We sell pool care products under our own brand and want a corded, tracked pool cleaning robot for private pools, built for us under contract.
Our customers now scrub and vacuum by hand, and they want a machine that they can lower in, leave alone and empty themselves.

1. Volume: 20,000 a year.
2. It scrubs and vacuums the floor and climbs the walls, in water up to 4 m deep. It finds its own way, and must not keep repeating one line.
3. It travels at 9 m/min or more and draws at least 8 m³/h through a clean filter.
4. The filter takes 2.5 litres of debris and holds back grains of 0.15 mm. The owner takes it out from above without tools and without turning the robot over.
5. Largest size 420 mm long, 400 mm wide and 290 mm high. At most 6.5 kg dry, without cable.
6. It runs from our poolside box: 30 V DC, 100 W at most. Our two-core floating cable is 14 m long and 10 mm across, with a 7 mm cord inside its foam jacket.
7. Owners haul it out full of water, by a handle or by the cable. Allow 110 N on either. The water must then run out by itself while the dirt stays in.
8. Electrical parts are protected to IP68 at full depth. Everything stands chlorinated water, and the outside stands years of sun.
9. A 12 mm test finger must not reach a pump rotor through the water outlet, with the robot open or closed.
10. The owner renews the scrubbing surface by hand. A repair shop must get the motors out without taking the tracks off.

The maker is a contract producer of household and garden appliances. It has plastics, rubber, metalworking, electronics and assembly departments, and regular suppliers of castings, sheet metal, textiles, foam, motors, seals, cables and fasteners.

# The design

**What the pool and the owner ask**

1. **Load cases.** Four metres of water give 0.4 bar on every sealed wall. Hauling out gives 110 N at handle or cable. In the water the robot must be nearly weightless, or its own jet cannot hold it on a wall. The supply sets the power budget: 100 W for pump, travel and brush together.

**One dry room, everything else flooded**

2. **Layout.** Tracks stand outside a chassis body 242 mm wide, with axles 250 mm apart. The brush is at the front, the filter in the middle, and pump and motors at the rear. A filter tray under the floor would shorten the water's path, but the owner would have to turn over a wet robot to empty it. So dirty water rises through a duct into a basket under a top lid.

3. **Sealed block.** Both motors and the control board share one housing with one large gasket. Its cover lies underneath, so at 4 m the water presses it shut: 170 × 122 mm × 0.04 N/mm² = 830 N. The 3 mm gasket sits in a 2.3 mm groove, squeezed by 23 per cent. The traction shaft has one twin-lip seal and the pump shaft two, rated for 1 bar.

**Steering with a single traction motor**

4. **One motor or two.** The pump takes 30 V × 2.1 A = 63 W and a traction motor 24 W. Two such traction motors bring the total to 111 W, above the supply. Two smaller ones would fit, but need another shaft seal and another bridge circuit. I use one motor and steer by lost motion.

5. **The dog.** The motor drives the left track at once. The right track follows through a 45 degree dog and a 30 degree arm, which leave 360 − 45 − 30 = 285 degrees free. After each reversal the left track runs 80 to 90 mm alone. With tracks 305 mm apart, the robot pivots 15 to 17 degrees, and so crosses the pool in a zigzag.

6. **Gearing.** An 18-tooth pinion drives a 36-tooth gear, and 18-tooth pinions drive 62-tooth rings inside the rear wheels: 2 × 3.44 = 6.89. From 200 rpm the wheels turn at 29 rpm, about 0.18 m/s at the track.

7. **Torque.** The gear motor gives 0.9 N m × 6.89 × 0.8 = 5 N m at the wheels. The brush needs about 0.2 × 3.44 = 0.7 N m there, and climbing with 1 N of weight under 0.1 N m. With friction I allow 2 N m.

8. **Tracks.** EPDM loops run on four equal polypropylene wheels. Inner teeth drive them and an inner rib guides them. Each loop is moulded 1.3 per cent short and stretched on, so no tensioner is needed. The track also turns the front wheel.

**Scrubbing without another motor**

9. **Brush drive.** A separate brush motor at the front would need its own sealed housing. Instead a pinion in the left front wheel turns the brush at 100 rpm. At 41 mm radius the fins move at 0.43 m/s, over twice the track speed, and reach 2.3 mm below the tracks. Two rubber mats button round the core, so the owner changes them in place.

**Moving water and keeping the dirt**

10. **Pump.** A 53 mm propeller of 38 mm pitch sits directly on the motor shaft. At 2,800 rpm and a quarter of slip the water moves at 1.33 m/s through 2,100 mm², which is 10 m³/h. The motor loses about 16 W. The housing's wetted tower surrounds the upper half of its can and cools it, with a gap of about 0.25 mm at the can's top that draft widens to about 0.7 mm.

11. **Filter.** The mesh windows total about 330 cm². A third is open, so water passes at 0.25 m/s. The basket holds about 3 litres: 2.2 above the duct and 0.8 in the sump. A flap on the duct keeps dirt in. A second flap under five 14 mm holes drains the chassis.

12. **Trim.** Three foam floats of about 70 cm³ lift 0.7 N each and lie on the gear motor's side. They would leave about 3 N of weight in water, midway between the wheels, which is too much for the climb. So each hollow track guide holds a foam pad of about 110 cm³, also midway, that lifts 1 N more. I estimate 1 N left. One per cent of the robot's mass is already 0.5 N, so the pads are cut to suit once the first robots have been weighed in water; the guides have room for pads twice as thick.

**Cable and electrics**

13. A rubber relief guides the cable in at the front right corner. A toothed clamp takes the pull, two forks lead the cord rearward, and an IP68 plug ends it on the block's roof. The controller ramps both motors and holds their sum under 3.2 A.

**Materials and making at 20,000 a year**

- Shell, lid, dome, handle and side covers: ASA, injection moulded, for sun and gloss.
- Chassis, motor housing and its cover, propeller, shaft gear and clamp: glass-filled polypropylene, for stiffness. Slides form the chassis' side spigots, so the axles need no machining.
- Wheels, guides, basket, flow guide and brush core: polypropylene, light and indifferent to chlorine. The basket is moulded over die-cut mesh.
- Pinions, steering arm, wheel bushes and discs: acetal, always running on a different material.
- Tracks, mats, flaps, gasket and cable relief: pressed EPDM. The blade behind the suction slot is moulded TPE.
- Two shafts: stainless hexagon bar, which drives without keys.
- Bought: motors, seals, polyethylene bushes, plug and socket, pins and stainless screws.

**Order of assembly**

1. Press the shaft bushes into the chassis; fit blade and drain flap.
2. Build up the cross shaft with gear and steering arm, then the brush.
3. Fill the motor block, close it and test for leaks. Add pinion and propeller, and screw the block in from below.
4. Press the foam pads into the track guides. Fit wheels, discs and guides, stretch the tracks on and snap on the side covers.
5. Lay and clamp the cable, plug it in and turn the flow guide home.
6. Fit the shell with handle and floats, then basket and lid.

For repair, the flow guide, the plug and four screws release the block downward.

**Check against the brief**

- Volume: the moulded and pressed pieces suit 20,000 a year.
- Floor and wall cleaning: to be tested. The jet's thrust in the bore is only 2.8 kg/s × 1.17 m/s = 3.3 N, so grip on a slippery wall is the main risk. Carrying 3 N there would take a friction coefficient of 3 / 3.3 = 0.9, too much for wet rubber; the pads in the track guides bring the weight down to 3 − 2 × 1 = 1 N, so that 1 / 3.3 = 0.3 is enough. At the 8 m³/h asked for, the thrust is only 2.2 kg/s × 0.94 m/s = 2.1 N and the wall must give 1 / 2.1 = 0.5, so the climb is to be tried at that flow too. The second traction motor that the next point asks for adds weight, which thicker pads must carry; the trim has to be worked out again with it.
- Own path: to be tested, but missed on paper. The robot pivots only one way in each direction of travel, so coverage depends on the zigzag and on slip. Both legs drift to its right, so at that wall it repeats one line; each track needs its own smaller motor, with the seal and bridge circuit that point 4 saved. Whether two fit end to end is open, as one now takes 90 of the 164 mm inside the block.
- Speed: met, 10.5 m/min calculated.
- Flow: 10 m³/h calculated, to be tested.
- Debris: met, 3 litres.
- Grains of 0.15 mm: missed in the strict sense. The mesh stops 0.1 mm, but two 1.5 mm air vents in the filter cover let some grains by. Mesh over them would keep the air in once wet: 4 × 0.072 N/m / 0.1 mm = 2.9 kPa, or 290 mm of water, over a basket 170 mm high. So a float must shut each vent when the air is out; whether it does so among dirt and on a wall has to be tested. The basket also meets its cover and the duct hard on hard, with 0.15 mm of play at the cover's lip, so both joints need a soft seal. Neither these floats and seals nor the second traction motor are in the model that follows yet, and all hold up its release.
- Emptying from above: met, the filter is 202 mm wide and lifts out through a 205 mm opening.
- Size: met, 374 × 358 × 258 mm. Mass: met, 5.5 kg.
- Supply: met, 87 W at both ratings and 96 W at the controller's limit.
- Handle, 110 N: just over 20 MPa in the handle itself, where ASA yields at about 45; the shell's wall behind it and the shell's screws are to be tested. Cable, 110 N: clamp grip to be tested.
- Draining with the dirt kept in: to be tested.
- IP68 at 4 m: seals rated above it; to be tested.
- Chlorine and sun: materials chosen for both; ageing to be tested, above all of the acetal pieces in chlorine.
- Test finger: met only with the flow guide in place. The outlet vanes pass nothing over 11.3 mm. With the lid open, a finger could also pass down beside the flow guide and in between its legs, where 25 mm would stand open; a hoop that joins the legs parts this into 9.3 and 11.3 mm. It leaves the water about 3,500 mm², against 2,100 in the bore, and is tested with the pump's flow. The guide itself turns out by hand past its detents and bares the propeller, so with the robot open the need is missed. A screw must lock the guide before release, so that only the repair shop takes it out, with the supply off; the model lacks it so far.
- Brush mats changed by hand: drawn for it, but the pull that brings the 14 mm tabs through their 7 mm slits is to be tested.
- Motors out with the tracks on: met, the block is 224 mm wide and drops between chassis walls 235 mm apart.

Two more points stay open. The brush is 226 mm long, so the strips under the tracks are not scrubbed. Each pass leaves (358 − 226) / 2 = 66 mm a side, and the course planned for two traction motors must be shown to cover it. In a jam with all the torque on one side, the wheel's ring teeth see about 30 MPa, close to polypropylene's yield; the controller's 2.2 A limit for the traction motor must come down, and then that needs a stall test.

design.py (build123d, millimetres) builds the pieces and their assembly, and ends with product, the parts list, where each made piece names the folder of its shop programs. Its other words: bodies: what moves as one, the first standing still; joins: how the copies of a body hold; joints: a tree, each at 0 in the pose drawn; after: joints that move first; holds_by: the pair that keeps a setting, or hand, or load; stops: copies that meet at the end of a range; couples: gears, screws, belts and cables; followers: pushed along until they touch; rolls: how it runs on the floor; cables: drawn only; order: each copy with the way it comes from, and how far; show: about six seconds of the product at work; comes_out: pulls right out; along: threaded on before the wire is fixed; pushed: stays until it is moved on; limbs: a latch, tab or flap that bends as part of its piece; yearly: how many are made in a year; spec: the ratings, loads, sizes and flows of such a product; drives: what moves each axis. Part 1 of 3:

FILE: design.py
"""Corded, tracked pool cleaner. x runs across it, y from the front axle to the rear, z up from the floor."""

import functools
import math

from build123d import *


WALL = 2.5
DRAFT = 0.7  # degrees, on hidden walls
SLOPE = math.tan(math.radians(DRAFT))
# thread-forming screws by size: pilot hole, clearance hole, boss
PILOT = {4.2: 3.4, 3.5: 2.8, 2.9: 2.4}
CLEAR = {4.2: 4.8, 3.5: 4.2, 2.9: 3.4}
BOSS = {4.2: 8.8, 3.5: 7.6, 2.9: 6.4}

# Running gear. Pieces on the axles count their z outward from the chassis' side face.
WHEELBASE, AXLE_Z, SIDE = 250, 62, 121
TREAD_R, TREAD_FROM, TREAD_TO, FLANGE_R = 56, 12.3, 47.5, 59
TRACK_MID, TRACK_W, TRACK_T, TRACK_RIBS = 31.5, 37, 3.3, 48
PIP_ANGLE = 215
TRACK_SHORT = 5.5  # the free loop's centres are so much under size: stretched on by 1.3 per cent, it pulls about 13 N
LOOP = WHEELBASE - TRACK_SHORT
VEE_W, VEE_H = 5, 3.5  # rib inside the track
TRACK_TEETH, TOOTH_W, TOOTH_H, TOOTH_FROM, TOOTH_TO = 50, 4.8, 4.5, 37.2, 46.6  # teeth inside the track; the side cover's rim stands outboard of them as a flange
WHEEL_SLOTS, SLOT_W, SLOT_FROM = 21, 7.4, 36.6
HUB_FROM, HUB_TO, JOURNAL_R, SPIGOT_R, SPIGOT_H = 15, 45, 13.2, 10.2, 19
GUSSETS, GUSSET_T, GUSSET_H, GUSSET_R = 6, 2.6, 10, 42  # they brace each spigot and key its bush
COLLAR_AT, COLLAR_OUT, DISC_Z, DISC_R = HUB_FROM - 0.3, 15.8, HUB_TO + 0.4, 18  # a wheel runs between its bush's collar and its disc
COVER_AT, COVER_R, COVER_H, PANEL_R, PANEL_D = 48.3, 55, 10, 22, 1.4
GUIDE_L, GUIDE_W, GUIDE_H, GUIDE_SCREW, GUIDE_BOSS_H = 122, 110.4, 39, 30, 14
GUIDE_STEP, GUIDE_NARROW = 27.5, 102  # beyond the step it clears the track's rib and teeth
SIDE_FLOAT_L, SIDE_FLOAT_W, SIDE_FLOAT_Z = 100, 76, (14, 29)  # foam pad inside the guide, short of the side cover's hooks
HOOK_AT, HOOK_W, HOOK_T, HOOK_BARB = (45, 36), 12, 1.8, 0.9

# Gearing, 200 rpm at the gear motor to 29 rpm at the wheels
MODULE, PINION_TEETH, GEAR_TEETH, RING_TEETH, BACKLASH = 1.5, 18, 36, 62, 0.3
RING_OFFSET = MODULE * (RING_TEETH - PINION_TEETH) / 2
SHAFT_Y, SHAFT_Z = WHEELBASE, AXLE_Z + RING_OFFSET
MOTOR_Z = SHAFT_Z - MODULE * (PINION_TEETH + GEAR_TEETH) / 2
BRUSH_ANGLE, SHAFT_ANGLE = 225, 90  # from the front axle to the brush, and from the rear axle to the cross shaft
BRUSH_Y, BRUSH_Z = RING_OFFSET * math.cos(math.radians(BRUSH_ANGLE)), AXLE_Z + RING_OFFSET * math.sin(math.radians(BRUSH_ANGLE))
HEX, HEX_SOCKET = 7.938, 8.05  # 5/16 inch hexagon bar
PINION_FROM, PINION_TO, PINION_HUB, PINION_SEAT = 3.3, 13.6, -7.5, 6  # each shaft has 1.6 of end float between the bushes
SHAFT_END = SIDE + PINION_SEAT
GEAR_X, GEAR_W, GEAR_WEB, GEAR_HUB = 95, 12, 3, 18
BUSH_D, BUSH_OD, BUSH_SEAT, BUSH_L, BUSH_FLANGE, BUSH_AT = 14, 16, 15.92, 6, 22, 1.5

# Steering. The shaft gear drives the left track at once, and the cross shaft to the right track through a dog with 285 degrees of lost motion.
# After each reversal the right track stands while the left runs 90 mm, and the robot pivots up to 17 degrees about its cable's side: to the right going forward, to the left in reverse.
# It squares itself at each wall and leaves aslant, and so works across the floor in a zigzag. Only the left front wheel drives the brush, so the wheels need no timing.
DOG_R, DOG_H, DOG_ARC, ARM_ARC = (13.5, 17), 7, 45, 30
ARM_END, ARM_L, ARM_HUB, ARM_CORES = GEAR_X - 0.3, 15, 14, [(9, 3.6), (13.8, 2.6)]
ROUND_D, ROUND_FROM, ROUND_END = 7.5, ARM_END - WALL, SHAFT_END + WALL + 0.3  # gear and sleeve pinion turn on the cross shaft's round left end
SLEEVE_HEX, SLEEVE_FROM, SLEEVE_TO = 11.3, GEAR_X + GEAR_WEB - SIDE, -6
WASHER_D, WASHER_T = 12, 1

# Brush
BRUSH_L, BRUSH_R, CORE_R, MAT_T, MAT_GRIP = 226, 41, 23, 2, 0.5  # the fins reach 2.3 past the tracks, and the floor bends each back as it passes
BRUSH_TURN = BRUSH_ANGLE + 15
CORE_TURN, POST_ROW = BRUSH_TURN - 60, 6  # the core's posts stand in that row of each mat, which is bare so that a thumb can press it on
FIN_ROWS, FIN_PITCH, FIN_W, FIN_T, FIN_TWIST = 18, 25, 19, 1.5, 12
JOINT_ANGLE, TAB_PITCH, TAB_NECK, TAB_T, MAT_LAP = CORE_TURN + 90 - POST_ROW * 360 / FIN_ROWS, 50, 7, 2, 9  # the tabs of one mat lock in slits of the other, which laps it by twice so many degrees
CORE_UP = math.cos(math.radians(CORE_TURN + 90)), math.sin(math.radians(CORE_TURN + 90))  # y, z: square to the core's split
POST_AT, POST_D = (-84, -28, 28, 84), 3.6
CORE_SCREWS, CORE_WEB, CORE_WALL = [(12, 70), (-12, -70)], 18, 2.3

# Chassis but for its front lip and cheeks
FLOOR_Z, SKIRT_BOTTOM, CHASSIS_TOP, CHASSIS_REAR, CHASSIS_FRONT, CHEEK_R = 14, 10, 129.5, 289.5, -52.5, 52
SIDE_IN, HOOD_R = 117.5, 42.5
TAIL_Y, TAIL_Z = 267, 24  # the lower rear corner is bevelled inside the side covers' outline, so that the tracks stay on the floor while the robot rears up at a wall
HOOD_TOP, LEDGE_Z, LIP_Z = BRUSH_Z + HOOD_R + WALL, CHASSIS_TOP - WALL, 84.7
LEDGE = [(120, -39.9), (125.2, -37.7), (126.9, -34), (130, -22), (132.6, -8), (136.3, 22), (137.5, 40), (138.4, 110), (138.3, 200), (137.8, 261.2), (107.4, 302.4)]  # closes the gap to the shell to 0.4
DUCT_Y, DUCT_TOP = 58, 104
DUCT_ROWS = [(FLOOR_Z, 170, 22), (92, 121, 18.5), (DUCT_TOP, 120.6, 18.1)]  # z, clear width, clear length
BLADE_Y, BLADE_W, BLADE_SCREWS = 83.5, 14.5, [(x, 94) for x in (-60, 0, 60)]
DRAIN_Y, DRAIN_HOLES = 98.5, [(x, 122.5) for x in (-48, -24, 0, 24, 48)]
CRADLE_X, CRADLE_TOP = 60, 64  # two ribs in which the basket's sump stands
LIMBER_Y, LIMBER_W = 110, 8  # a slot down to the floor in each rib lets the front and side bays empty through the drain holes
DECK_Y, DECK_VENTS = 137, [(s * 115, 212) for s in (-1, 1)]  # behind this line the floor steps up, and the motor block is screwed under it
FRONT_SCREWS, REAR_SCREWS = [(-50, 13), (50, 13)], [(-55, 297), (55, 297)]
CORD_X, CORD_Z, CORD_D, FORKS_Y = -110.8, 92.5, 7, (60, 120)
CLAMP_X, CLAMP_Y, SADDLE_Z, SADDLE_APART, CLAMP_APART = -103, 12, 84, 10, 16
CLAMP_Z, CLAMP_T, CLAMP_TOOTH = SADDLE_Z + 6.4, 3.5, 1.6
CLAMP_SCREWS = [(CLAMP_X + s * CLAMP_APART / 2, CLAMP_Y) for s in (-1, 1)]

# Shell. y, half width at the skirt, lower crease (x, z), upper crease (x, z), seam (x, z)
FLANK_ROWS = [(-66, 120, (115, 138), (114, 142), (98, 170)), (-30, 131, (124, 143), (123, 148), (103.5, 186)), (0, 137, (126.5, 154), (124.5, 171), (106.5, 198)),
              (40, 140.5, (126.5, 162), (124.5, 183), (108, 209)), (110, 141.5, (124.5, 168), (123, 189), (109, 217)), (180, 141.5, (122.5, 173), (121, 195), (110, 221)),
              (250, 141, (121, 177), (119.5, 201), (110.5, 224)), (324, 140, (120, 179), (118, 204), (110.5, 226))]
SKIRT_Z, CORNER_R = 130.5, 7
# z, front y, where the front starts to turn (x) and how far it has fallen back at the flank; rear y, rear corner from x to (x, y)
PLAN_ROWS = [(76, -58, 101, 16, 322, 116, (160, 252)), (102, -55, 101, 17, 314, 113, (157, 249)), (128, -50.5, 100, 20, 306, 109, (154, 245)),
             (154, -43, 99, 23, 295, 103, (149, 241)), (180, -29, 98, 25, 283.5, 97, (145, 237)), (206, -7.5, 97, 24, 271, 90, (141, 232)), (232, 22, 96, 24, 258, 83, (137, 227))]
SEAM = [(-75, 157), (-30, 184), (-16, 190.5), (0, 197), (22, 204), (50, 209.5), (110, 216), (180, 221), (250, 224), (330, 225.5)]  # y, z
HEM = [(103, 85), (112, 89), (119, 100), (126, 114.5), (130.5, 123), (137, 128)]  # the lower edge, from the front corner outward: x, z
RECESS_ROWS = [(90, 46, -56.5), (104, 61, -54.7), (118, 74, -52.5), (132, 82.3, -49.6), (146, 86.5, -46), (160, 89, -40.3), (174, 91, -33), (188, 92.5, -23.3), (202, 93.6, -11.3), (216, 94.5, -2)]  # z, half width, front y
RECESS_FLOOR, RECESS_BACK, BEVEL_W, BEVEL_D = 102, -1.2, 10, 2
HATCH_X, HATCH_Y, HATCH_R = 102.5, (23, 209), 45  # opening for basket and flow guide
FLOATS = [(82, 14.9, 194.5), (78, 220, 219.5), (78, 240, 219.5)]  # middles of their tops; they lie on the gear motor's side
FLOAT_W, FLOAT_T, FLOAT_H, PEG_APART, PEG_D, PEG_L = 45, 19, 93, 24, 9, 24
PEGS = [(x + s * PEG_APART / 2, y, z - PEG_L) for x, y, z in FLOATS for s in (-1, 1)]
HANDLE_LOW, HANDLE_HIGH, HANDLE_DEPTH = (81.6, -47.3, 131), (88.9, -39, 161), 13  # half length, y, z of its edges
HANDLE_SCREW_X, HANDLE_SCREW_Z = 71, 143

# Lid. y, edge (x, z), crease (x, z), crown z
LID_ROWS = [(-30, (103.5, 187), (94.5, 192), 193), (-12, (105.5, 196), (93, 203), 204.5), (6, (107, 202), (92, 211), 212.5), (28, (108, 208), (91, 218), 220), (68, (108.5, 214.5), (90, 225.5), 227),
            (122, (109.5, 219.5), (89, 230.5), 232), (190, (110.5, 224), (88, 233.5), 235), (270, (110.5, 227), (86, 235), 236)]
LID_FRONT, LID_REAR, LID_GAP, LID_OPENS = -21.5, 262, 0.8, 100
LID_VENTS, LID_GRIP_Y, THUMB_PAD = [(-91, 17), (0, 26), (91, 17)], 10, (29, 19)
CROWN_VENTS = [(0, 237), (0, 252)]  # behind the dome, at the highest place
HINGE_X, HINGE_Y, HINGE_Z, HINGE_R, HINGE_FIN, HINGE_CHEEK, PIN_D, PIN_HOLE = 60, 270, 221, 4.5, 3.6, 3, 4, 4.2
CATCH_Y, CATCH_Z, CATCH_W, CATCH_T, CATCH_BARB, CATCH_ROOT, CATCH_GIVES = 10, 197.8, 26, 1.35, 1.3, 210.5, 6
CATCH_RAMP = 0.9  # 55 degrees: about 30 N at the lip open the lid
LAND = [(103.4, 1.2), (104.7, 28), (105.3, 68), (106.3, 122), (107.3, 190), (107.3, 243.8)]  # inner edge of the lid's land on the deck
LAND_W = 1.7
DOME_Z, DOME_R, DOME_TOP_R, DOME_H, DOME_LEAN, DOME_COLLAR, DOME_SLIT = 234, 33.5, 24.5, 24, 6, 10, 6

# Strain relief
RELIEF_X, RELIEF_Y, RELIEF_D, RELIEF_TOP, RELIEF_SEAM, CABLE_D = -115, -49, 21, 156, 103, 10
RELIEF_NOTCHES, RELIEF_GRIP = (115, 129, 141), 0.4
ELBOW_W, ELBOW_TOP, ELBOW_END, ELBOW_KEY = 13, 110, -21, -28.5

# Motor block and pump
PUMP_Y = 194
BOX_X, BOX_Y, BOX_WALL, ROOF_Z, TOWER_R, TOWER_Z = 85, (152, 274), 3.2, 80, 38.5, 140
TOWER_GAP, CHANNEL_W = 0.15, 11.6  # the wetted tower hugs the pump motor's can and cools it; four channels pass its ears
BOX_MID, BOX_L = (BOX_Y[0] + BOX_Y[1]) / 2, BOX_Y[1] - BOX_Y[0]
RIM_Z, RIM_T, RIM_OUT, RIM_X, PLATE_T = 28, 4.5, 12, 112, 4
RIM_Y, DECK_Z = (DECK_Y + 0.6, BOX_Y[1] + RIM_OUT + 0.7), RIM_Z + RIM_T
RIM_SCREWS = [*((s * (BOX_X + 7.5), BOX_MID + y) for s in (-1, 1) for y in (-57, -19, 19, 57)), *((x, BOX_MID + s * (BOX_L / 2 + 7.5)) for s in (-1, 1) for x in (-52, 0, 52))]
BLOCK_SCREWS = [(s * 106, y) for s in (-1, 1) for y in (150, 277)]
GASKET_D, GASKET_OUT, GROOVE_W, GROOVE_H = 3, 1, 4, 2.3
GEAR_MOTOR_X, GEAR_MOTOR_D, GEAR_MOTOR_PCD, GEAR_MOTOR_SHAFT, GEAR_MOTOR_BOSS, PAD_X = 81, 36, 28, 23.5, 2.5, 91.5
GEAR_MOTOR_PILOT, PUMP_PILOT, MOTOR_PAD, SADDLE_X = 16, 22, 13.5, 20
SEAL_D, SEAL_W, DRIVE_SEAL_X, PUMP_SEAL_Z = 18, 5, 84, 135  # each seat ends on a shoulder; the pump has two seals, with grease between them
MOTOR_SHAFT_D, CROSS_PIN_D, CROSS_PIN_L, CROSS_PIN_AT = 8, 3, 16, 2
PUMP_FACE, PUMP_D, PUMP_L, PUMP_FLANGE, PUMP_PCD = 126, 45, 84, 5, 56
PUMP_STEP, PUMP_TIP, PUMP_TIP_D, PUMP_FLAT = 156, 184, 6, 5.2
PROPELLER_D, PROPELLER_Z, PROPELLER_PITCH, BLADES = 53, 178, 38, 3  # about 10 m3/h at 2,800 rpm, with a quarter of slip
BORE_R, THROAT_Z, MOUTH_Z, COLLAR_R, FOOT_R, FOOT_T, LUG_R, LUG_W = 27.5, 168, 225, 32.5, 42, 3, 36.5, 12
LEGS, LEG_AT = 6, 13.4  # a lug meets a leg of the flow guide at this angle
HOOP_Z = 152.3, 156.7  # a hoop joins the legs above the lugs, and leaves a finger no way in over 11.3
BAYONET = 360 / LEGS - 2 * LEG_AT  # from stop to stop
SOCKET_X, SOCKET_Y, SOCKET_D = -58, 200, 16
BOARD_X, BOARD_Y, BOARD_Z, BOARD_SIZE, BOARD_T, BOARD_CORNER = 53, 193, 66, (52, 72), 1.6, 2
BOARD_HOLES = [(x, y) for x in (-22, 14) for y in (-32, 32)]
BOARD_PLUGS = {"supply": (2, -29), "traction": (0, 30), "pump": (17, -13)}  # first pole, on the board; the second lies a pitch on
PLUG_PITCH = 3.96

# Filter, 3 litres
BASKET_WALL, BASKET_TOP, BASKET_BOTTOM, BASKET_HALF = 2, 200, 30, (92, 95)  # half width at the bottom and at the top
BASKET_FRONT, BASKET_SUMP, BASKET_REAR, NOTCH_Y, NOTCH_X = 28.5, (80, 124), 203.5, 149, 47
BASKET_RIM, LATCH_Y, LATCH_W, LATCH_Z, BARB_W, GRIP_TOP = 3.5, 102, 24, 184, 10, 227.3  # the hooks lie on the line where the pump's pressure lifts the cover
BASKET_KNEE, PLUG_DEPTH, PLUG_PLAY, SKIRT_T = 190, 8, 0.15, 1.6  # above the knee the wall stands upright, between the cover's plug and its skirt
COVER_RIBS, COVER_RIB_TOP, COVER_VENTS = [(44, 142), (76, 194)], 216.7, [(-20, 125), (20, 125)]  # ribs: x, rear end
SIDE_WINDOWS = [[(38, 114), (98, 114), (98, 174), (38, 174)], [(104, 114), (153, 114), (181, 174), (104, 174)], [(88, 40), (119, 40), (150, 108), (84.5, 108)]]
REAR_WINDOWS = [(4, 72, 40, 72), (58, 76, 82, 128), (58, 81, 134, 184)]  # x from, x to, z from, z to
FLOOR_WINDOW = (8, 52, 88, 117)
MESH_T, MESH_CORNER = 0.3, 2
FLAP_ROOT, INLET_OPENS, DRAIN_OPENS = 11, 50, 20
FLAP_W, FLAP_L, FLAP_T, FLAP_Y, PLUG_AT, PLUG_D = 130, 38, 1.5, 34, [(x, 4.5) for x in (-45, 0, 45)], 4


# ---- shapes that many pieces share

def both_sides(points):
    return [*points, *((-x, y) for x, y in reversed(points))]


def across(side, y, z, out=0, turn=0):
    """A plane on an axle: its z points outward on that side, its x is turned from +y toward +z."""
    return Plane(origin=(side * out, y, z), x_dir=(0, math.cos(math.radians(turn)), math.sin(math.radians(turn))), z_dir=(side, 0, 0))


def turned(*profile):
    with BuildPart() as body:
        with BuildSketch(Plane.XZ):
            Polygon(*profile, align=None)
        revolve(axis=Axis.Z)
    return body.part


def post(d, root, tip, slope=SLOPE):
    """A round post or core pin along z, d across at its tip and wider at its root."""
    return turned((0, root), (d / 2 + slope * abs(tip - root), root), (d / 2, tip), (0, tip))


def pin(d, z0, z1):
    return post(d, z0, z1, 0)


def pilot(size, mouth, end):
    """The cored hole for a thread-forming screw, of its nominal size half way down."""
    return post(PILOT[size] - 0.8 * SLOPE * abs(end - mouth), mouth, end, 0.8 * SLOPE)


def slab(w, l, r, root, tip, at=(0, 0), draft=DRAFT):
    """A rounded block along z, w by l at its root and narrower at its tip."""
    with BuildPart() as body:
        with BuildSketch(Plane.XY.offset(root)):
            with Locations(at):
                RectangleRounded(w, l, r) if r else Rectangle(w, l)
        extrude(amount=abs(tip - root), dir=(0, 0, math.copysign(1, tip - root)), taper=draft)
    return body.part


def prism(plane, points, start, end):
    with BuildPart() as body:
        with BuildSketch(plane.offset(start)):
            Polygon(*points, align=None)
        extrude(amount=end - start, dir=plane.z_dir)
    return body.part


def brick(xs, ys, zs):
    return Solid.make_box(abs(xs[1] - xs[0]), abs(ys[1] - ys[0]), abs(zs[1] - zs[0]), Plane(origin=(min(xs), min(ys), min(zs))))


def sector(radii, angles, root, tip, draft=DRAFT):
    """A part of a ring along z, between two radii and two angles at its root and narrower at its tip."""
    (r0, r1), (start, end) = radii, angles
    with BuildPart() as body:
        with BuildSketch(Plane.XY.offset(root)):
            Circle(r1)
            Circle(r0, mode=Mode.SUBTRACT)
            Polygon((0, 0), *(tuple(Vector(2 * r1, 0).rotate(Axis.Z, start + (end - start) * k / 3))[:2] for k in range(4)), align=None, mode=Mode.INTERSECT)
        extrude(amount=abs(tip - root), dir=(0, 0, math.copysign(1, tip - root)), taper=draft)
    return body.part


def evenly(rows, count):
    """Rows at even steps of their first size, on curves through the given rows that never overshoot them."""
    flat = [[v for item in row for v in (item if isinstance(item, tuple) else (item,))] for row in rows]
    rates = [[(v - u) / (b[0] - a[0]) for u, v in zip(a, b)] for a, b in zip(flat, flat[1:])]
    slopes = [rates[0], *([2 * p * q / (p + q) if p * q > 0 else 0 for p, q in zip(a, b)] for a, b in zip(rates, rates[1:])), rates[-1]]
    for i in range(count):
        s = flat[0][0] + (flat[-1][0] - flat[0][0]) * i / (count - 1)
        k = min(sum(row[0] <= s for row in flat), len(flat) - 1) - 1
        h = flat[k + 1][0] - flat[k][0]
        t = (s - flat[k][0]) / h
        yield [(1 + 2 * t) * (1 - t) ** 2 * a + t * (1 - t) ** 2 * h * p + t * t * (3 - 2 * t) * b + t * t * (t - 1) * h * q for a, b, p, q in zip(flat[k], flat[k + 1], slopes[k], slopes[k + 1])]


def steepness(rows, k, column):
    """How much a wall's thickness grows, measured in the plane of the row, where that column slopes."""
    a, b = rows[max(k - 1, 0)], rows[min(k + 1, len(rows) - 1)]
    return math.hypot(1, (b[column] - a[column]) / (b[0] - a[0]))


def teeth(count, root, tip, inner=False):
    """Involute teeth of 20 degrees with a tooth on +x, drafted from z = root to z = tip. inner: the room inside a ring gear."""
    pitch = MODULE * count / 2
    base = pitch * math.cos(math.radians(20))
    low, high = (pitch - 0.8 * MODULE, pitch + 1.25 * MODULE) if inner else (pitch - 1.25 * MODULE, pitch + MODULE)
    involute = lambda r: math.sqrt(max((r / base) ** 2 - 1, 0)) - math.acos(min(base / r, 1))
    lean = SLOPE * abs(tip - root) / 2
    with BuildPart() as body:
        for z, grow in ((root, lean), (tip, -lean)):
            thick = math.pi * MODULE / 2 + (BACKLASH if inner else -BACKLASH) / 2 + 2 * (grow + (lean if inner else -lean) / 2)
            spot = lambda k, r, hand: Vector(r + grow, 0).rotate(Axis.Z, k * 360 / count + hand * math.degrees(thick / 2 / pitch + involute(pitch) - involute(r)))
            edges = []
            for k in range(count):
                edges += [Edge.make_three_point_arc(*(spot(k, r, -1) for r in (low, pitch, high))), Edge.make_line(spot(k, high, -1), spot(k, high, 1)),
                          Edge.make_three_point_arc(*(spot(k, r, 1) for r in (high, pitch, low))), Edge.make_line(spot(k, low, 1), spot(k + 1, low, -1))]
            with BuildSketch(Plane.XY.offset(z)):
                add(Face(Wire(edges)))
        loft(ruled=True)
    return body.part


def hexagon(flats, tip, root, draft=0.0):
    """A hexagon along z, that far across flats at its tip and wider at its root."""
    with BuildPart() as body:
        with BuildSketch(Plane.XY.offset(tip)):
            RegularPolygon(flats / 2, 6, major_radius=False)
        extrude(amount=abs(root - tip), dir=(0, 0, math.copysign(1, root - tip)), taper=-draft)
    return body.part


def flatted(d, flat, root, tip):
    """The drafted socket for a shaft with a flat on +x."""
    with BuildPart() as body:
        add(post(d, root, tip, 0.8 * SLOPE))
        add(prism(Plane.XZ, [(flat - d / 2, tip), (d, tip), (d, root), (flat - d / 2 + 0.8 * SLOPE * (tip - root), root)], -d, d), mode=Mode.SUBTRACT)
    return body.part


def lead_in(d, z, way):
    """The chamfer at the mouth of a hole that opens at z toward +z (way 1) or -z (way -1)."""
    return turned((0, z + way * 0.1), (d / 2 + 0.6, z + way * 0.1), (d / 2 - 0.9, z - way * 1.4), (0, z - way * 1.4))


# ---- shell, lid, dome, handle

def flanks(inset):
    with BuildPart() as body:
        for y, skirt, x1, z1, x2, z2, x3, z3 in evenly(FLANK_ROWS, 16):
            hem, low, high = (skirt - 1.1 * inset, SKIRT_Z - 0.3 * inset), (x1 - inset, z1 - 0.2 * inset), (x2 - inset, z2 - 0.3 * inset)
            top = (high[0] - (x2 - x3) / (z3 - z2) * (z3 + 10 - z2), z3 + 10 - 0.3 * inset)
            with BuildSketch(Plane.XZ.offset(-y)):
                with BuildLine():
                    Polyline((0, 60), (hem[0] + 2, 60), hem)
                    SagittaArc(hem, low, -0.025 * (z1 - SKIRT_Z))
                    Line(low, high)
                    SagittaArc(high, top, -0.8)
                    Polyline(top, (0, top[1]), (0, 60))
                make_face()
                mirror(about=Plane.YZ)
        loft()
    return body.part


def ends(inset):
    with BuildPart() as body:
        for k, (z, front, x0, fall, rear, x1, (x2, y2)) in enumerate(PLAN_ROWS):
            f, r = inset * steepness(PLAN_ROWS, k, 1), inset * steepness(PLAN_ROWS, k, 4)
            with BuildSketch(Plane.XY.offset(z)):
                with BuildLine():
                    ThreePointArc((-x0, front + 1 + f), (0, front + f), (x0, front + 1 + f))
                    for s in (1, -1):
                        ThreePointArc((s * x0, front + 1 + f), (s * (x0 + 25), front + 1 + 0.4 * fall + 1.08 * f), (s * (x0 + 50), front + 1 + fall + 1.15 * f))
                        Polyline((s * (x0 + 50), front + 1 + fall + 1.15 * f), (s * (x2 - r), y2 - 0.4 * r), (s * (x1 - 0.4 * r), rear - r))
                    Line((x1 - 0.4 * r, rear - r), (0.4 * r - x1, rear - r))
                make_face()
        loft()
    return body.part


def under_seam(rise):
    with BuildPart() as body:
        with BuildSketch(Plane.YZ):
            with BuildLine():
                seam = Spline(*((y, z + rise) for y, z in SEAM))
                Polyline(seam @ 1, (SEAM[-1][0], 40), (SEAM[0][0], 40), seam @ 0)
            make_face()
        extrude(amount=170, both=True)
    return body.part


def under_hem(rise=0.0):
    """What lies below the shell's lower edge: the front apron hangs low, flanks and rear clear the tracks."""
    with BuildPart() as body:
        with BuildSketch(Plane.XZ.offset(120)):
            with BuildLine():
                for s in (1, -1):
                    hem = Spline(*((s * x, z + rise) for x, z in HEM), tangents=((s, 0), (s, 0)))
                    Polyline(hem @ 1, (s * 220, HEM[-1][1] + rise), (s * 220, 20), (0, 20))
                Line((-HEM[0][0], HEM[0][1] + rise), (HEM[0][0], HEM[0][1] + rise))
            make_face()
        extrude(amount=-200)
        add(brick((-220, 220), (80, 400), (20, HEM[-1][1] + rise)))
        with BuildSketch(Plane.XY.offset(20)):  # way for the strain relief's elbow
            with Locations((CORD_X + ELBOW_W / 2 + 5.5, RELIEF_Y - 2)):
                Rectangle(66, 46, align=(Align.MAX, Align.MIN))
        extrude(amount=ELBOW_TOP + 0.2 + rise - 20, taper=3)
    return body.part


def recess(grow):
    """The handle's recess with its bevelled frame."""
    with BuildPart() as body:
        for k, (z, half, front) in enumerate(RECESS_ROWS):
            side, lip = half + grow * steepness(RECESS_ROWS, k, 1), front + 1 + BEVEL_D + grow * steepness(RECESS_ROWS, k, 2)
            with BuildSketch(Plane.XY.offset(z)) as plan:
                Polygon(*both_sides([(side + 2 * BEVEL_W, -90), (side + 2 * BEVEL_W, lip - 2 * BEVEL_D), (side, lip), (side - 0.03 * (20 - lip), 20)]), align=None)
                fillet(plan.vertices().filter_by(lambda v: abs(v.Y - lip) < 0.01), 3.2 - grow)
        loft()
        with BuildSketch(Plane.YZ) as profile:
            back = RECESS_BACK + grow
            Polygon((-95, 92 - grow), (-60 + grow, 94 - grow), (-51 + 0.4 * grow, RECESS_FLOOR - grow), (-19 + 0.5 * grow, RECESS_FLOOR + 2.5 - grow), (back - 0.15, 128 - 0.3 * grow), (back + 1.2, 230), (-95, 230), align=None)
            fillet(profile.vertices().filter_by(lambda v: v.X > -25 and v.Y < 140), 8 + grow)
            fillet(profile.vertices().filter_by(lambda v: -55 < v.X < -45), 4 - grow)
        extrude(amount=150, both=True, mode=Mode.INTERSECT)
    return body.part


def relief_notch(grow):
    return slab(70, 60, RELIEF_D / 2 + 2 + grow, 200, 70, (RELIEF_X + RELIEF_D / 2 + 2.2 + grow - 35, RELIEF_Y + RELIEF_D / 2 + 3.5 + grow - 30), 1)


def screw_wells(grow):
    """Wells for the four screws of the shell, and the two hollow pegs of each float."""
    wells = [Pos(*at) * post(9.4 + 2 * grow, 215, CHASSIS_TOP + WALL - grow) for at in FRONT_SCREWS + REAR_SCREWS]
    return wells + [Pos(*at) * post(PEG_D - 2 * WALL + 2 * grow, PEG_L + 14, WALL - grow) for at in PEGS]


@functools.cache
def hull(inset):
    """The shell's skin, or a surface that far inside it."""
    with BuildPart() as body:
        sides, front_and_rear = flanks(inset), ends(inset)
        add(sides)
        add(front_and_rear, mode=Mode.INTERSECT)
        fillet(new_edges(sides, front_and_rear, combined=body.part).filter_by(lambda e: abs((e @ 0).Z - (e @ 1).Z) > 2), CORNER_R - inset)
        add(under_seam(-1.04 * inset), mode=Mode.INTERSECT)
        add(recess(inset), mode=Mode.SUBTRACT)
        add(relief_notch(inset), mode=Mode.SUBTRACT)
        add(screw_wells(inset), mode=Mode.SUBTRACT)
    return body.part


def swung(y, z, angle):
    """Where a point of the lid lies when the lid is open by that angle."""
    spot = Vector(y - HINGE_Y, z - HINGE_Z).rotate(Axis.Z, -angle)
    return HINGE_Y + spot.X, HINGE_Z + spot.Y


def lid_rear(z):
    return LID_REAR + 1 - (z - 160) * math.tan(math.radians(1))


def hinge_fin():
    """The shell's half of a hinge; its ear stops the open lid."""
    ear = [swung(lid_rear(z), z, LID_OPENS) for z in (225.6, 230)]
    with BuildPart() as fin:
        with BuildSketch(Plane.YZ):
            Polygon((LID_REAR - 2, 170), (ear[1][0] + 2, 170), (ear[1][0] + 1, ear[1][1] - 1), ear[1], ear[0], (HINGE_Y + 3, HINGE_Z + 3), (HINGE_Y, HINGE_Z + 1), (LID_REAR - 2, HINGE_Z + 1), align=None)
            with Locations((HINGE_Y, HINGE_Z)):
                Circle(HINGE_R)
        extrude(amount=5, both=True)
        add(slab(HINGE_FIN + 2 * SLOPE * (HINGE_Z - 165), 60, 0, 165, 240, (0, HINGE_Y)), mode=Mode.INTERSECT)
        add(across(1, HINGE_Y, HINGE_Z) * pin(PIN_HOLE + 0.1, -6, 6), mode=Mode.SUBTRACT)
        add(prism(Plane.YZ, [(250, 160), (291.5, 160), (250, 245)], -6, 6), mode=Mode.SUBTRACT)
    return fin.part


@functools.cache
def make_shell():
    with BuildPart() as shell:
        add(hull(0))
        with Locations((-HINGE_X, 0), (HINGE_X, 0)):
            add(hinge_fin())
        add(hull(WALL), mode=Mode.SUBTRACT)
        add(under_hem(), mode=Mode.SUBTRACT)
        with BuildSketch(Plane.XY.offset(196)):  # hatch in the deck
            with Locations((0, sum(HATCH_Y) / 2)):
                RectangleRounded(2 * HATCH_X, HATCH_Y[1] - HATCH_Y[0], 6)
            with Locations((0, PUMP_Y)):
                Circle(HATCH_R)
        extrude(amount=40, mode=Mode.SUBTRACT)
        with Locations(*FRONT_SCREWS, *REAR_SCREWS):
            add(pin(CLEAR[4.2], CHASSIS_TOP - 1, CHASSIS_TOP + 4), mode=Mode.SUBTRACT)
        with Locations(*PEGS):
            add(pin(2.5, -1, 4), mode=Mode.SUBTRACT)  # the pegs drain
        add(back_wall_holes(), mode=Mode.SUBTRACT)
        add(brick((-CATCH_W / 2 - 1, CATCH_W / 2 + 1), (CATCH_Y - CATCH_T - 3.6, CATCH_Y + 0.2), (192, 210)), mode=Mode.SUBTRACT)  # slot for the lid's catch
    return shell.part


def back_wall_holes(front=RECESS_BACK - 1):
    """Holes for the handle's screws."""
    return [Plane.XZ * Pos(s * HANDLE_SCREW_X, HANDLE_SCREW_Z) * pin(CLEAR[4.2], -RECESS_BACK - WALL - 1, -front) for s in (-1, 1)]


@functools.cache
def lid_body(inset, rise=0.0):
    """The lid's skin, or a surface that far inside it."""
    rows = list(evenly(LID_ROWS, 21))
    with BuildPart() as body:
        for k, (y, x0, z0, x1, z1, crown) in enumerate(rows):
            drop = inset * steepness(rows, k, 5) - rise
            edge, crease = (x0 - inset, z0 - 0.6 * drop), (x1 - 0.25 * inset, z1 - drop)
            with BuildSketch(Plane.XZ.offset(-y)):
                with BuildLine():
                    ThreePointArc(crease, (0, crown - drop), (-crease[0], crease[1]))
                    Polyline(crease, edge, (edge[0] + 1, z0 - 20 - inset), (-edge[0] - 1, z0 - 20 - inset), (-edge[0], edge[1]), (-crease[0], crease[1]))
                make_face()
        loft()
        with BuildSketch(Plane.XY.offset(160)) as plan:
            Polygon(*both_sides([(93 - 0.1 * inset, LID_FRONT - 0.7 + inset), (125, LID_FRONT + 9 + inset), (125, LID_REAR - 21 - 1.1 * inset), (86 - 0.3 * inset, lid_rear(160) - inset)]), align=None)
            fillet(plan.vertices().filter_by(lambda v: abs(v.X) < 100), 24 - inset)
        extrude(amount=90, taper=1, mode=Mode.INTERSECT)
        if not inset and not rise:
            fillet(body.edges().filter_by(lambda e: not -10 < e.center().Y < LID_REAR - 25 and min((e @ 0).Z, (e @ 1).Z) > 188 + 0.12 * e.center().Y), 1)
    return body.part


def under_lid(rise=0.0):
    """What lies below the lid's edge; its front lip rises either side of the finger tab."""
    with BuildPart() as body:
        add(under_seam(LID_GAP + rise))
        add(prism(Plane.XZ, [(x, z + rise) for x, z in both_sides([(104, 180), (101, 190.5), (93, 195.5), (41, 195.5), (31, 191)])], 12, 40))
    return body.part


def hinge_cheek():
    with BuildPart() as cheek:
        with BuildSketch(Plane.YZ):
            Polygon((LID_REAR - 1.5, 225.6), (LID_REAR + 1.8, 225.6), (HINGE_Y - 4, HINGE_Z - 1), (HINGE_Y + 2.9, HINGE_Z + 3.4), (LID_REAR - 1.5, 234.5), align=None)
            with Locations((HINGE_Y, HINGE_Z)):
                Circle(HINGE_R)
        extrude(amount=3, both=True)
        add(prism(Plane.XZ, both_sides([(HINGE_CHEEK / 2 - 10 * SLOPE, HINGE_Z - 10), (HINGE_CHEEK / 2, HINGE_Z), (HINGE_CHEEK / 2 - 20 * SLOPE, HINGE_Z + 20)]), -300, -250), mode=Mode.INTERSECT)
        add(across(1, HINGE_Y, HINGE_Z) * pin(PIN_HOLE, -4, 4), mode=Mode.SUBTRACT)
    return cheek.part


CHEEK_AT = HINGE_FIN / 2 + 0.5 + HINGE_CHEEK / 2


@functools.cache
def make_lid():
    with BuildPart() as land:  # the shut lid stands on it all round the hatch, so that the pump draws through the filter
        add([prism(Plane.XY, [*((s * x, y) for x, y in LAND), *((s * (x + LAND_W), y) for x, y in reversed(LAND))], 190, 232) for s in (-1, 1)])
        add([slab(2 * x + LAND_W, LAND_W, 0, top, top - 16, (0, y + dy)) for (x, y), dy, top in ((LAND[0], 1, 211), (LAND[-1], -1, 236))])
        add([slab(LAND_W, 19, 0, 236, 225, (s * HINGE_X + dx, LAND[-1][1] + 8.5)) for s in (-1, 1) for dx in (-CHEEK_AT, CHEEK_AT)])  # ribs in front of the hinges
        add(lid_body(WALL / 2), mode=Mode.INTERSECT)
        add(under_seam(0), mode=Mode.SUBTRACT)
    with BuildPart() as grip:  # three thumb ribs
        add([slab(w, 1.8, 0.8, 205, 222, (0, LID_GRIP_Y + dy)) for w, dy in ((15, -4.2), (20, 0), (15, 4.2))])
        add(lid_body(0, 0.7), mode=Mode.INTERSECT)
        add(lid_body(WALL / 2), mode=Mode.SUBTRACT)
    with BuildPart() as pad:  # they stand in a shallow oval
        with BuildSketch(Plane.XY.offset(222)):
            with Locations((0, LID_GRIP_Y)):
                Ellipse(THUMB_PAD[0] / 2, THUMB_PAD[1] / 2)
        extrude(amount=-17)
        add(lid_body(0, -0.5), mode=Mode.SUBTRACT)
    with BuildPart() as lid:
        add(lid_body(0))
        add([lid_body(WALL), pad.part], mode=Mode.SUBTRACT)
        add(under_lid(), mode=Mode.SUBTRACT)
        add([land.part, grip.part])
        with Locations(*LID_VENTS, *CROWN_VENTS):
            add(pin(2, 205, 240), mode=Mode.SUBTRACT)  # air vents
        with Locations((0, PUMP_Y, DOME_Z)):  # seat and collar for the dome
            add(turned((0, -DOME_COLLAR), (DOME_R + 1.6, -DOME_COLLAR), (DOME_R + 1.8, -WALL), (DOME_R + 4, -WALL), (DOME_R + 4, -0.5), (DOME_R + 1, 0), (0, 0)))
            add(turned((0, -12), (DOME_R - 0.6, -12), (DOME_R - 0.4, 0), (DOME_R + 2.2, 0), (DOME_R + 2.4, 5), (0, 5)), mode=Mode.SUBTRACT)
            add(slab(2.4, 1.3, 0, -DOME_COLLAR, -3, (DOME_R - 1.2, DOME_SLIT)))  # a key in one of the dome's slits keeps the dome from turning
        with Locations(*((s * HINGE_X + dx, 0) for s in (-1, 1) for dx in (-CHEEK_AT, CHEEK_AT))):
            add(hinge_cheek())
        with BuildPart(mode=Mode.ADD):  # catch: a sprung tab whose barb, ramped both ways, goes under the shell's deck
            barb = CATCH_Y + CATCH_BARB
            add(prism(Plane.YZ, [(CATCH_Y - CATCH_T - 0.15, CATCH_ROOT + 1.8), (CATCH_Y - CATCH_T + 0.1, CATCH_Z - 7), (CATCH_Y - 0.4, CATCH_Z - 7), (barb, CATCH_Z - 3), (barb, CATCH_Z - CATCH_RAMP), (CATCH_Y, CATCH_Z), (CATCH_Y, CATCH_ROOT + 1.8)], -CATCH_W, CATCH_W))
            add(slab(CATCH_W, 20, 0, CATCH_ROOT + 2, CATCH_Z - 8, (0, CATCH_Y)), mode=Mode.INTERSECT)
    return lid.part


def hood(inset, z0=2):
    """The dome's hood: a cone that leans to the rear."""
    with BuildPart() as body:
        for z in (z0, DOME_H + 4):
            f = (z - 2) / (DOME_H - 2)
            with BuildSketch(Plane.XY.offset(z)):
                with Locations((0, DOME_LEAN * f)):
                    Circle(DOME_R + (DOME_TOP_R - DOME_R) * f - inset)
        loft(ruled=True)
    return body.part


def over_outlet(drop=0.0):
    """What lies above the dome's mouth, which falls to the rear."""
    with BuildPart() as body:
        with BuildSketch(Plane.YZ):
            with BuildLine():
                mouth = ThreePointArc((-34, DOME_H - drop), (4, DOME_H - 4.5 - drop), (38, 5 - drop))
                Polyline(mouth @ 1, (38, 60), (-34, 60), mouth @ 0)
            make_face()
        extrude(amount=45, both=True)
    return body.part


def dome_vanes():
    return [slab(1.8, 70, 0, DOME_H + 2, 3, (x, 0)) for x in (-12.5, 0, 12.5)]


@functools.cache
def make_outlet_dome():
    skirt, bore, end = DOME_R - 0.75, DOME_R - 2.4, -DOME_COLLAR - 3.5
    with BuildPart() as dome:
        add(hood(0))
        add(over_outlet(), mode=Mode.SUBTRACT)
        fillet(dome.faces().sort_by(Axis.Z)[-1].edges(), 1.9)
        add(hood(2.4), mode=Mode.SUBTRACT)
        add(turned((bore, 2), (bore + 0.2, end), (skirt - 0.6, end), (skirt - 0.15, end + 1.5), (skirt, 0), (DOME_R + 1.6, 0), (DOME_R + 1.5, 1.4), (DOME_R, 2)))
        with BuildPart(mode=Mode.ADD):  # guard vanes
            add(dome_vanes())
            add(hood(1.2), mode=Mode.INTERSECT)
            add(over_outlet(1), mode=Mode.SUBTRACT)
        with BuildPart(mode=Mode.ADD):  # two barbs under the lid's collar
            add(turned((bore + 0.5, end), (skirt - 0.6, end), (skirt + 0.65, -DOME_COLLAR - 0.7), (skirt + 0.65, -DOME_COLLAR - 0.1), (bore + 0.5, -DOME_COLLAR - 0.1)))
            add(brick((-40, 40), (-5, 5), (end - 1, 0)), mode=Mode.INTERSECT)
        add([slab(80, 2, 0, end - 1, -0.3, (0, y)) for y in (-DOME_SLIT, DOME_SLIT)], mode=Mode.SUBTRACT)
    return dome.part


def handle_front(back):
    """What lies in front of the handle's bowed face, or of a surface that far behind it."""
    (_, y0, z0), (_, y1, z1) = HANDLE_LOW, HANDLE_HIGH
    rake = (y1 - y0) / (z1 - z0)
    with BuildPart() as body:
        with BuildSketch(Plane.YZ):
            with BuildLine():
                face = SagittaArc((y0 + back - 6 * rake + 0.8, z0 - 6), (y1 + back + 6 * rake + 0.8, z1 + 6), 1.8)
                Polyline(face @ 1, (face.end_point().X, 220), (-100, 220), (-100, 80), (face.start_point().X, 80), face @ 0)
            make_face()
        extrude(amount=140, both=True)
    return body.part


def handle_bar(inset):
    (x0, _, z0), (x1, _, z1) = HANDLE_LOW, HANDLE_HIGH
    with BuildPart() as body:
        with BuildSketch(Plane.XZ.offset(52)) as outline:
            with BuildLine():
                for s in (-1, 1):
                    SagittaArc((s * (x0 - inset + 0.3), z0 + inset), (s * (x1 - inset + 0.3), z1 - inset + 0.3), -0.8 * s)
                Line((inset - x0 - 0.3, z0 + inset), (x0 - inset + 0.3, z0 + inset))
                Line((inset - x1 - 0.3, z1 - inset + 0.3), (x1 - inset + 0.3, z1 - inset + 0.3))
            make_face()
            fillet(outline.vertices(), 4 - inset if not inset else 2)
        extrude(amount=30, dir=(0, 1, 0), taper=-1 if inset else 2)
    return body.part


@functools.cache
def make_handle():
    along = Plane(origin=(0, 0, HANDLE_SCREW_Z), x_dir=(1, 0, 0), z_dir=(0, 1, 0))
    legs = [along * Pos(s * HANDLE_SCREW_X, 0) for s in (-1, 1)]
    with BuildPart() as room:
        add(handle_bar(3.2))
        add(handle_front(2.8), mode=Mode.SUBTRACT)
        add([along * slab(1.8, 70, 0, -52, -20, (x * HANDLE_SCREW_X / 2, 0)) for x in range(-2, 3)], mode=Mode.SUBTRACT)  # ribs
    with BuildPart() as handle:
        add(handle_bar(0))
        add(handle_front(HANDLE_DEPTH), mode=Mode.INTERSECT)
        add(handle_front(0), mode=Mode.SUBTRACT)
        fillet(handle.faces().filter_by(GeomType.CYLINDER).sort_by(SortBy.AREA)[-1].edges(), 1.2)
        add(room.part, mode=Mode.SUBTRACT)
        with BuildPart(mode=Mode.ADD):  # legs for the screws
            add([leg * shape for leg in legs for shape in (post(9.4, -50, RECESS_BACK), slab(2.8, 17, 0, -50, RECESS_BACK - 0.1))])
            add(handle_front(1.4), mode=Mode.SUBTRACT)
        add([leg * shape for leg in legs for shape in (post(5, RECESS_BACK + 1, RECESS_BACK - 21), pilot(4.2, RECESS_BACK - 20, -42.2))], mode=Mode.SUBTRACT)
    return handle.part


@functools.cache
def make_float():
    with BuildPart() as foam:  # closed-cell foam; three leave the flooded robot about 3 N heavy in water, midway between its wheels, with filled PP of 1.13 g/cm3
        add(slab(FLOAT_W, FLOAT_T, 4, 0, -FLOAT_H))
        with Locations((-PEG_APART / 2, 0), (PEG_APART / 2, 0)):
            add(post(PEG_D - 0.6, 1, -PEG_L), mode=Mode.SUBTRACT)
    return foam.part


@functools.cache
def make_side_float():
    """Sits on the two posts inside a track guide."""
    with BuildPart() as foam:  # the two take off 2 N midway between the wheels, and leave the robot about 1 N heavy in water
        add(slab(SIDE_FLOAT_L, SIDE_FLOAT_W, 8, *SIDE_FLOAT_Z, draft=0))
        with Locations((-GUIDE_SCREW, 0), (GUIDE_SCREW, 0)):
            add(post(13, GUIDE_H - 1, GUIDE_BOSS_H - 3), mode=Mode.SUBTRACT)  # 0.6 under the posts
    return foam.part


# ---- chassis

def between_walls(z0, z1, lean):
    return prism(Plane.XZ, both_sides([(SIDE_IN, z0), (SIDE_IN + lean * abs(z1 - z0), z1)]), -400, 200)


def tub(grow=0.0):
    """The room inside the chassis, above floor and brush hood."""
    r, floor = HOOD_R + WALL - grow, FLOOR_Z + WALL - grow
    with BuildPart() as body:
        with BuildSketch(Plane.YZ):
            with BuildLine():
                arch = CenterArc((BRUSH_Y, BRUSH_Z), r, 2, 88)
                Polyline(arch @ 1, (CHASSIS_FRONT + 2.7 - grow, BRUSH_Z + r), (CHASSIS_FRONT + 1.8 - grow, 150), (CHASSIS_REAR - WALL + grow + 1.6, 150), (CHASSIS_REAR - WALL + grow, floor), (BRUSH_Y + r + 0.8, floor), arch @ 0)
            make_face()
        extrude(amount=130, both=True)
        add(prism(Plane.XZ, both_sides([(SIDE_IN + grow, 0), (SIDE_IN + grow + 1.6, 160)]), -400, 200), mode=Mode.INTERSECT)
    return body.part


def brush_bay():
    """The room under hood and floor, between the cheeks."""
    with BuildPart() as body:
        with BuildSketch(Plane.YZ):
            with BuildLine():
                arch = CenterArc((BRUSH_Y, BRUSH_Z), HOOD_R, 2, 88)
                Polyline(arch @ 1, (CHASSIS_FRONT + 2.6, BRUSH_Z + HOOD_R), (CHASSIS_FRONT + 2.4, 77), (-70, 77), (-70, 0), (320, 0), (320, FLOOR_Z), (BRUSH_Y + HOOD_R + 0.9, FLOOR_Z), arch @ 0)
            make_face()
        extrude(amount=130, both=True)
        add(between_walls(82, -1, 0.01), mode=Mode.INTERSECT)
    return body.part


def duct(grow, bottom=FLOOR_Z, top=DUCT_TOP):
    with BuildPart() as body:
        for z, w, l in [(bottom, *DUCT_ROWS[0][1:]), DUCT_ROWS[1], (top, *DUCT_ROWS[2][1:])]:
            with BuildSketch(Plane.XY.offset(z)):
                with Locations((0, DUCT_Y)):
                    RectangleRounded(w + 2 * grow, l + 2 * grow, 5 + grow)
        loft(ruled=True)
    return body.part


def block_bay(grow=0.0):
    """The room under the deck, where the motor block's rim and cover lie."""
    front, rear, top = DECK_Y - grow, CHASSIS_REAR - WALL + grow, DECK_Z + grow
    with BuildPart() as body:
        add(prism(Plane.YZ, [(front - 0.4, 0), (front, top), (rear, top), (rear + 0.4, 0)], -130, 130))
        add(between_walls(82, -1, 0.01), mode=Mode.INTERSECT)
    return body.part


def cradle():
    """A rib with a notch of the sump's shape: the basket stands on it at both ends of the sump, and can neither tip nor slide."""
    front = lambda z: BASKET_SUMP[0] - 0.4 - SUMP_LEAN * (z - BASKET_BOTTOM)
    rear, sill = lambda z: basket_rear(z) + 0.4, BASKET_BOTTOM + 10
    with BuildPart() as rib:
        add(prism(Plane.YZ, [(DUCT_Y, FLOOR_Z), (DUCT_Y, CRADLE_TOP), (front(CRADLE_TOP) - 3, CRADLE_TOP), (front(CRADLE_TOP - 6), CRADLE_TOP - 6), (front(BASKET_BOTTOM), BASKET_BOTTOM),
                             (rear(BASKET_BOTTOM), BASKET_BOTTOM), (rear(sill), sill), (rear(sill) + 3, sill), (DECK_Y - 1, DECK_Z), (DECK_Y - 1, FLOOR_Z)], -2, 2))
        add(slab(2.8, 300, 0, FLOOR_Z, CRADLE_TOP + 1), mode=Mode.INTERSECT)
        add(slab(10, LIMBER_W, 0, BASKET_BOTTOM + 1, FLOOR_Z + 1, (0, LIMBER_Y)), mode=Mode.SUBTRACT)
    return rib.part


def gusset(reach):
    with BuildPart() as rib:
        add(prism(Plane.XZ, [(SPIGOT_R - 1.5, -1), (SPIGOT_R - 1.5, GUSSET_H), (JOURNAL_R + 1, GUSSET_H), (reach, 1.5), (reach + 0.2, -1)], -2, 2))
        add(slab(100, GUSSET_T, 0, -1, GUSSET_H + 1), mode=Mode.INTERSECT)
    return rib.part


def side_fittings(side):
    """Axle spigots with their gussets, bosses of the track guide and seats of the bushes on one side of the chassis."""
    spigot = turned((0, -1), (SPIGOT_R, -1), (SPIGOT_R, 0), (SPIGOT_R - 0.22, SPIGOT_H - 1.6), (SPIGOT_R - 0.8, SPIGOT_H - 1), (SPIGOT_R - 2.1, SPIGOT_H - 1), (SPIGOT_R - 2.4, 0),
                    (4.6, 0), (4.35, SPIGOT_H), (0, SPIGOT_H))
    boss = turned((0, -1), (4.6, -1), (4.4, GUIDE_BOSS_H - 0.5), (3.9, GUIDE_BOSS_H), (0, GUIDE_BOSS_H))
    gussets = [Rot(0, 0, k * 360 / GUSSETS) * gusset(GUSSET_R if k else 16.5) for k in range(GUSSETS)]  # the one toward the pinion is short
    fittings = [across(side, y, AXLE_Z, SIDE, turn) * shape for y, turn in ((0, BRUSH_ANGLE), (WHEELBASE, SHAFT_ANGLE)) for shape in (spigot, *gussets)]
    fittings += [across(side, WHEELBASE / 2 + dy, AXLE_Z, SIDE) * boss for dy in (-GUIDE_SCREW, GUIDE_SCREW)]
    return fittings + [across(side, y, z, SIDE) * pin(BUSH_FLANGE, -1, BUSH_AT) for y, z in ((BRUSH_Y, BRUSH_Z), (SHAFT_Y, SHAFT_Z))]


def hood_tower_cores(bottom):
    return [Pos(*at) * post(6.4, bottom, CHASSIS_TOP - 16) for at in FRONT_SCREWS] + [Pos(*at) * post(4, bottom, CLAMP_Z - 18) for at in CLAMP_SCREWS]

@functools.cache
def make_chassis():
    floor = FLOOR_Z + WALL
    with BuildPart() as inside:  # what stands in the tub
        add(duct(WALL))
        add(prism(Plane.YZ, [(DECK_Y - WALL - 0.3, FLOOR_Z), (DECK_Y - WALL, DECK_Z + WALL), (CHASSIS_REAR - 1, DECK_Z + WALL), (CHASSIS_REAR - 1, TAIL_Z), (TAIL_Y, FLOOR_Z)], 1 - SIDE, SIDE - 1))  # deck over the motor block's rim
        with Locations(*BLOCK_SCREWS):
            add(post(BOSS[4.2], DECK_Z, DECK_Z + 16))
        with Locations((-CRADLE_X, 0), (CRADLE_X, 0)):
            add(cradle())
        with Locations(*BLADE_SCREWS):
            add(post(BOSS[3.5], FLOOR_Z, BASKET_BOTTOM))
        with Locations(*FRONT_SCREWS):
            add(post(9.6, 40, CHASSIS_TOP))
        with Locations(*CLAMP_SCREWS):
            add(post(BOSS[4.2] - 0.4, 50, CLAMP_Z))
        add([slab(26, 3, 0, 50, SADDLE_Z, (-SIDE + 14, CLAMP_Y + s * SADDLE_APART / 2)) for s in (-1, 1)])  # saddle ribs of the cable clamp
        add([slab(18, 3, 0, FLOOR_Z, CORD_Z + 7, (-SIDE + 9.5, y), 0.55) for y in FORKS_Y])  # cable forks
        add([slab(w, 2.8, 0, HOOD_TOP - 2, ELBOW_TOP - 2, (x, ELBOW_KEY)) for w, x in ((4.6, CORD_X - ELBOW_W / 2 - 0.9), (16, CORD_X + ELBOW_W / 2 + 6.6))])  # keys of the strain relief
    with BuildPart() as chassis:
        with BuildSketch(Plane.YZ):
            with BuildLine():
                cheek = CenterArc((0, AXLE_Z), CHEEK_R, 182, 88)
                Polyline(cheek @ 1, (TAIL_Y, SKIRT_BOTTOM), (CHASSIS_REAR, TAIL_Z), (CHASSIS_REAR + 1.4, LEDGE_Z), (-40.1, LEDGE_Z), (-45.2, 103), (CHASSIS_FRONT + 5, 92), (CHASSIS_FRONT + 4, LIP_Z), (CHASSIS_FRONT, LIP_Z), cheek @ 0)
            make_face()
        extrude(amount=SIDE, both=True)
        with BuildPart(mode=Mode.ADD):
            add(prism(Plane.XY, both_sides(LEDGE), LEDGE_Z, CHASSIS_TOP))
            add(prism(Plane.XZ, both_sides([(SIDE, LEDGE_Z), (SIDE + 20, LEDGE_Z + 0.35), (SIDE + 20, CHASSIS_TOP + 1)]), -400, 200), mode=Mode.INTERSECT)
        add(tub(), mode=Mode.SUBTRACT)
        add(slab(40, 40, 0, 135, HOOD_TOP, (RELIEF_X + RELIEF_D / 2 - 17.5, RELIEF_Y + RELIEF_D / 2 - 14.3)), mode=Mode.SUBTRACT)  # corner for the strain relief
        add(inside.part)
        add(prism(Plane.YZ, [(CHASSIS_FRONT + 1, LIP_Z - 3.3), (CHASSIS_FRONT + 1, LIP_Z), (CHASSIS_FRONT - 3, LIP_Z), (CHASSIS_FRONT - 3, LIP_Z - 3)], -101, 101))  # the lip reaches under the shell's apron
        with BuildSketch(Plane.XY.offset(HOOD_TOP - 1)):  # a wall closes the left corner behind the apron
            Polygon((101, -51.2), (SIDE - 0.4, -45.9), (SIDE - 0.4, -42.9), (101, -48.2), align=None)
        extrude(amount=21.5, taper=DRAFT)
        add(brush_bay(), mode=Mode.SUBTRACT)
        add(duct(0), mode=Mode.SUBTRACT)
        add(hood_tower_cores(30), mode=Mode.SUBTRACT)
        add(block_bay(), mode=Mode.SUBTRACT)
        with BuildSketch(Plane.XY.offset(DECK_Z - 1)):  # the block comes up through the deck, its pinion through a notch and into mesh
            with Locations((0, BOX_MID)):
                RectangleRounded(2 * (BOX_X + RIM_OUT), BOX_L + 2 * RIM_OUT, 8)
            with Locations((GEAR_X + GEAR_W / 2, SHAFT_Y)):
                RectangleRounded(GEAR_W + 8, MODULE * (PINION_TEETH + 2) + 2, 2)
            with Locations(*DECK_VENTS):
                Circle(1.5)
        extrude(amount=WALL + 2, mode=Mode.SUBTRACT)
        add([slab(CORD_D + 0.2, 8, 0, CORD_Z + 8, CORD_Z - CORD_D / 2, (CORD_X, y)) for y in FORKS_Y], mode=Mode.SUBTRACT)
        with Locations(*REAR_SCREWS):
            add(post(BOSS[4.2], CHASSIS_TOP - 1, CHASSIS_TOP - 16))
        with Locations(*FRONT_SCREWS, *REAR_SCREWS):
            add(pilot(4.2, CHASSIS_TOP + 1, CHASSIS_TOP - 17), mode=Mode.SUBTRACT)
        with Locations(*BLOCK_SCREWS):
            add(pilot(4.2, DECK_Z - 1, DECK_Z + 13.5), mode=Mode.SUBTRACT)
        with Locations(*BLADE_SCREWS):
            add(pilot(3.5, BASKET_BOTTOM + 1, FLOOR_Z - 1), mode=Mode.SUBTRACT)
        with Locations(*CLAMP_SCREWS):
            add(pilot(4.2, CLAMP_Z + 1, CLAMP_Z - 15.5), mode=Mode.SUBTRACT)
        with Locations(*DRAIN_HOLES):
            add(pin(14, FLOOR_Z - 1, floor + 1), mode=Mode.SUBTRACT)
        with Locations(*((x, DRAIN_Y + y) for x, y in PLUG_AT)):
            add(pin(PLUG_D + 0.1, FLOOR_Z - 1, floor + 1), mode=Mode.SUBTRACT)
        for side in (-1, 1):
            add(side_fittings(side))
            add([across(side, WHEELBASE / 2 + dy, AXLE_Z, SIDE) * pilot(4.2, GUIDE_BOSS_H + 1, -0.9) for dy in (-GUIDE_SCREW, GUIDE_SCREW)], mode=Mode.SUBTRACT)
            add([across(side, y, AXLE_Z, SIDE) * pilot(4.2, SPIGOT_H + 1, 0) for y in (0, WHEELBASE)], mode=Mode.SUBTRACT)
            for y, z in ((BRUSH_Y, BRUSH_Z), (SHAFT_Y, SHAFT_Z)):
                add([across(side, y, z, SIDE) * shape for shape in (pin(BUSH_SEAT, -4, 3), lead_in(BUSH_OD, BUSH_AT, 1))], mode=Mode.SUBTRACT)
    return chassis.part


@functools.cache
def make_cable_clamp():
    """The bar of the cord grip."""
    with BuildPart() as clamp:
        add(slab(CLAMP_APART + 8, SADDLE_APART + 4, 2, 0, CLAMP_T))
        add(slab(CORD_D - 0.2, 2.4, 0.8, 1, -CLAMP_TOOTH, draft=5))
        with GridLocations(CLAMP_APART, 0, 2, 1):
            add(pin(CLEAR[4.2], -1, CLAMP_T + 1), mode=Mode.SUBTRACT)
    return clamp.part


@functools.cache
def make_blade():
    """Closes the suction zone behind the slot."""
    half, top = BRUSH_L / 2, FLOOR_Z
    with BuildPart() as blade:
        add(slab(2 * half, BLADE_W, 1, top, top - WALL, (0, BLADE_Y + BLADE_W / 2)))
        with GridLocations(BRUSH_L / 10, 0, 10, 1):
            add(slab(BRUSH_L / 10 - 2, 2.2, 0, top - WALL, 2, (0, BLADE_Y + 1.6), 1.5))
        with Locations(*BLADE_SCREWS):
            add(pin(CLEAR[3.5], top - 4, top + 1), mode=Mode.SUBTRACT)
    return blade.part


@functools.cache
def make_flap():
    """Non-return flap of the inlet and of the drain, with three pull-through plugs."""
    with BuildPart() as flap:
        add(slab(FLAP_W, FLAP_L, 3, 0, FLAP_T, (0, FLAP_L / 2), 0))
        with Locations(*PLUG_AT):
            add(turned((0, 0), (PLUG_D / 2, 0), (PLUG_D / 2, -WALL), (PLUG_D / 2 + 0.7, -WALL), (PLUG_D / 2 + 0.7, -WALL - 0.6), (1.2, -WALL - 4), (0, -WALL - 4)))
    return flap.part


def relief_passage(top=RELIEF_TOP + 1, end=ELBOW_END + 1):
    """The cable's way down through the strain relief, and out to the rear."""
    with BuildPart() as way:
        with BuildSketch(Plane.XZ.offset(-RELIEF_Y)):
            with Locations((CORD_X, (CORD_Z + ELBOW_TOP - 6) / 2)):
                SlotCenterToCenter(ELBOW_TOP - 6 - CORD_Z, CORD_D + 0.4, rotation=90)
        extrude(amount=RELIEF_Y - end)
    return Pos(RELIEF_X, RELIEF_Y) * pin(CABLE_D - RELIEF_GRIP, CORD_Z - 2, top), way.part
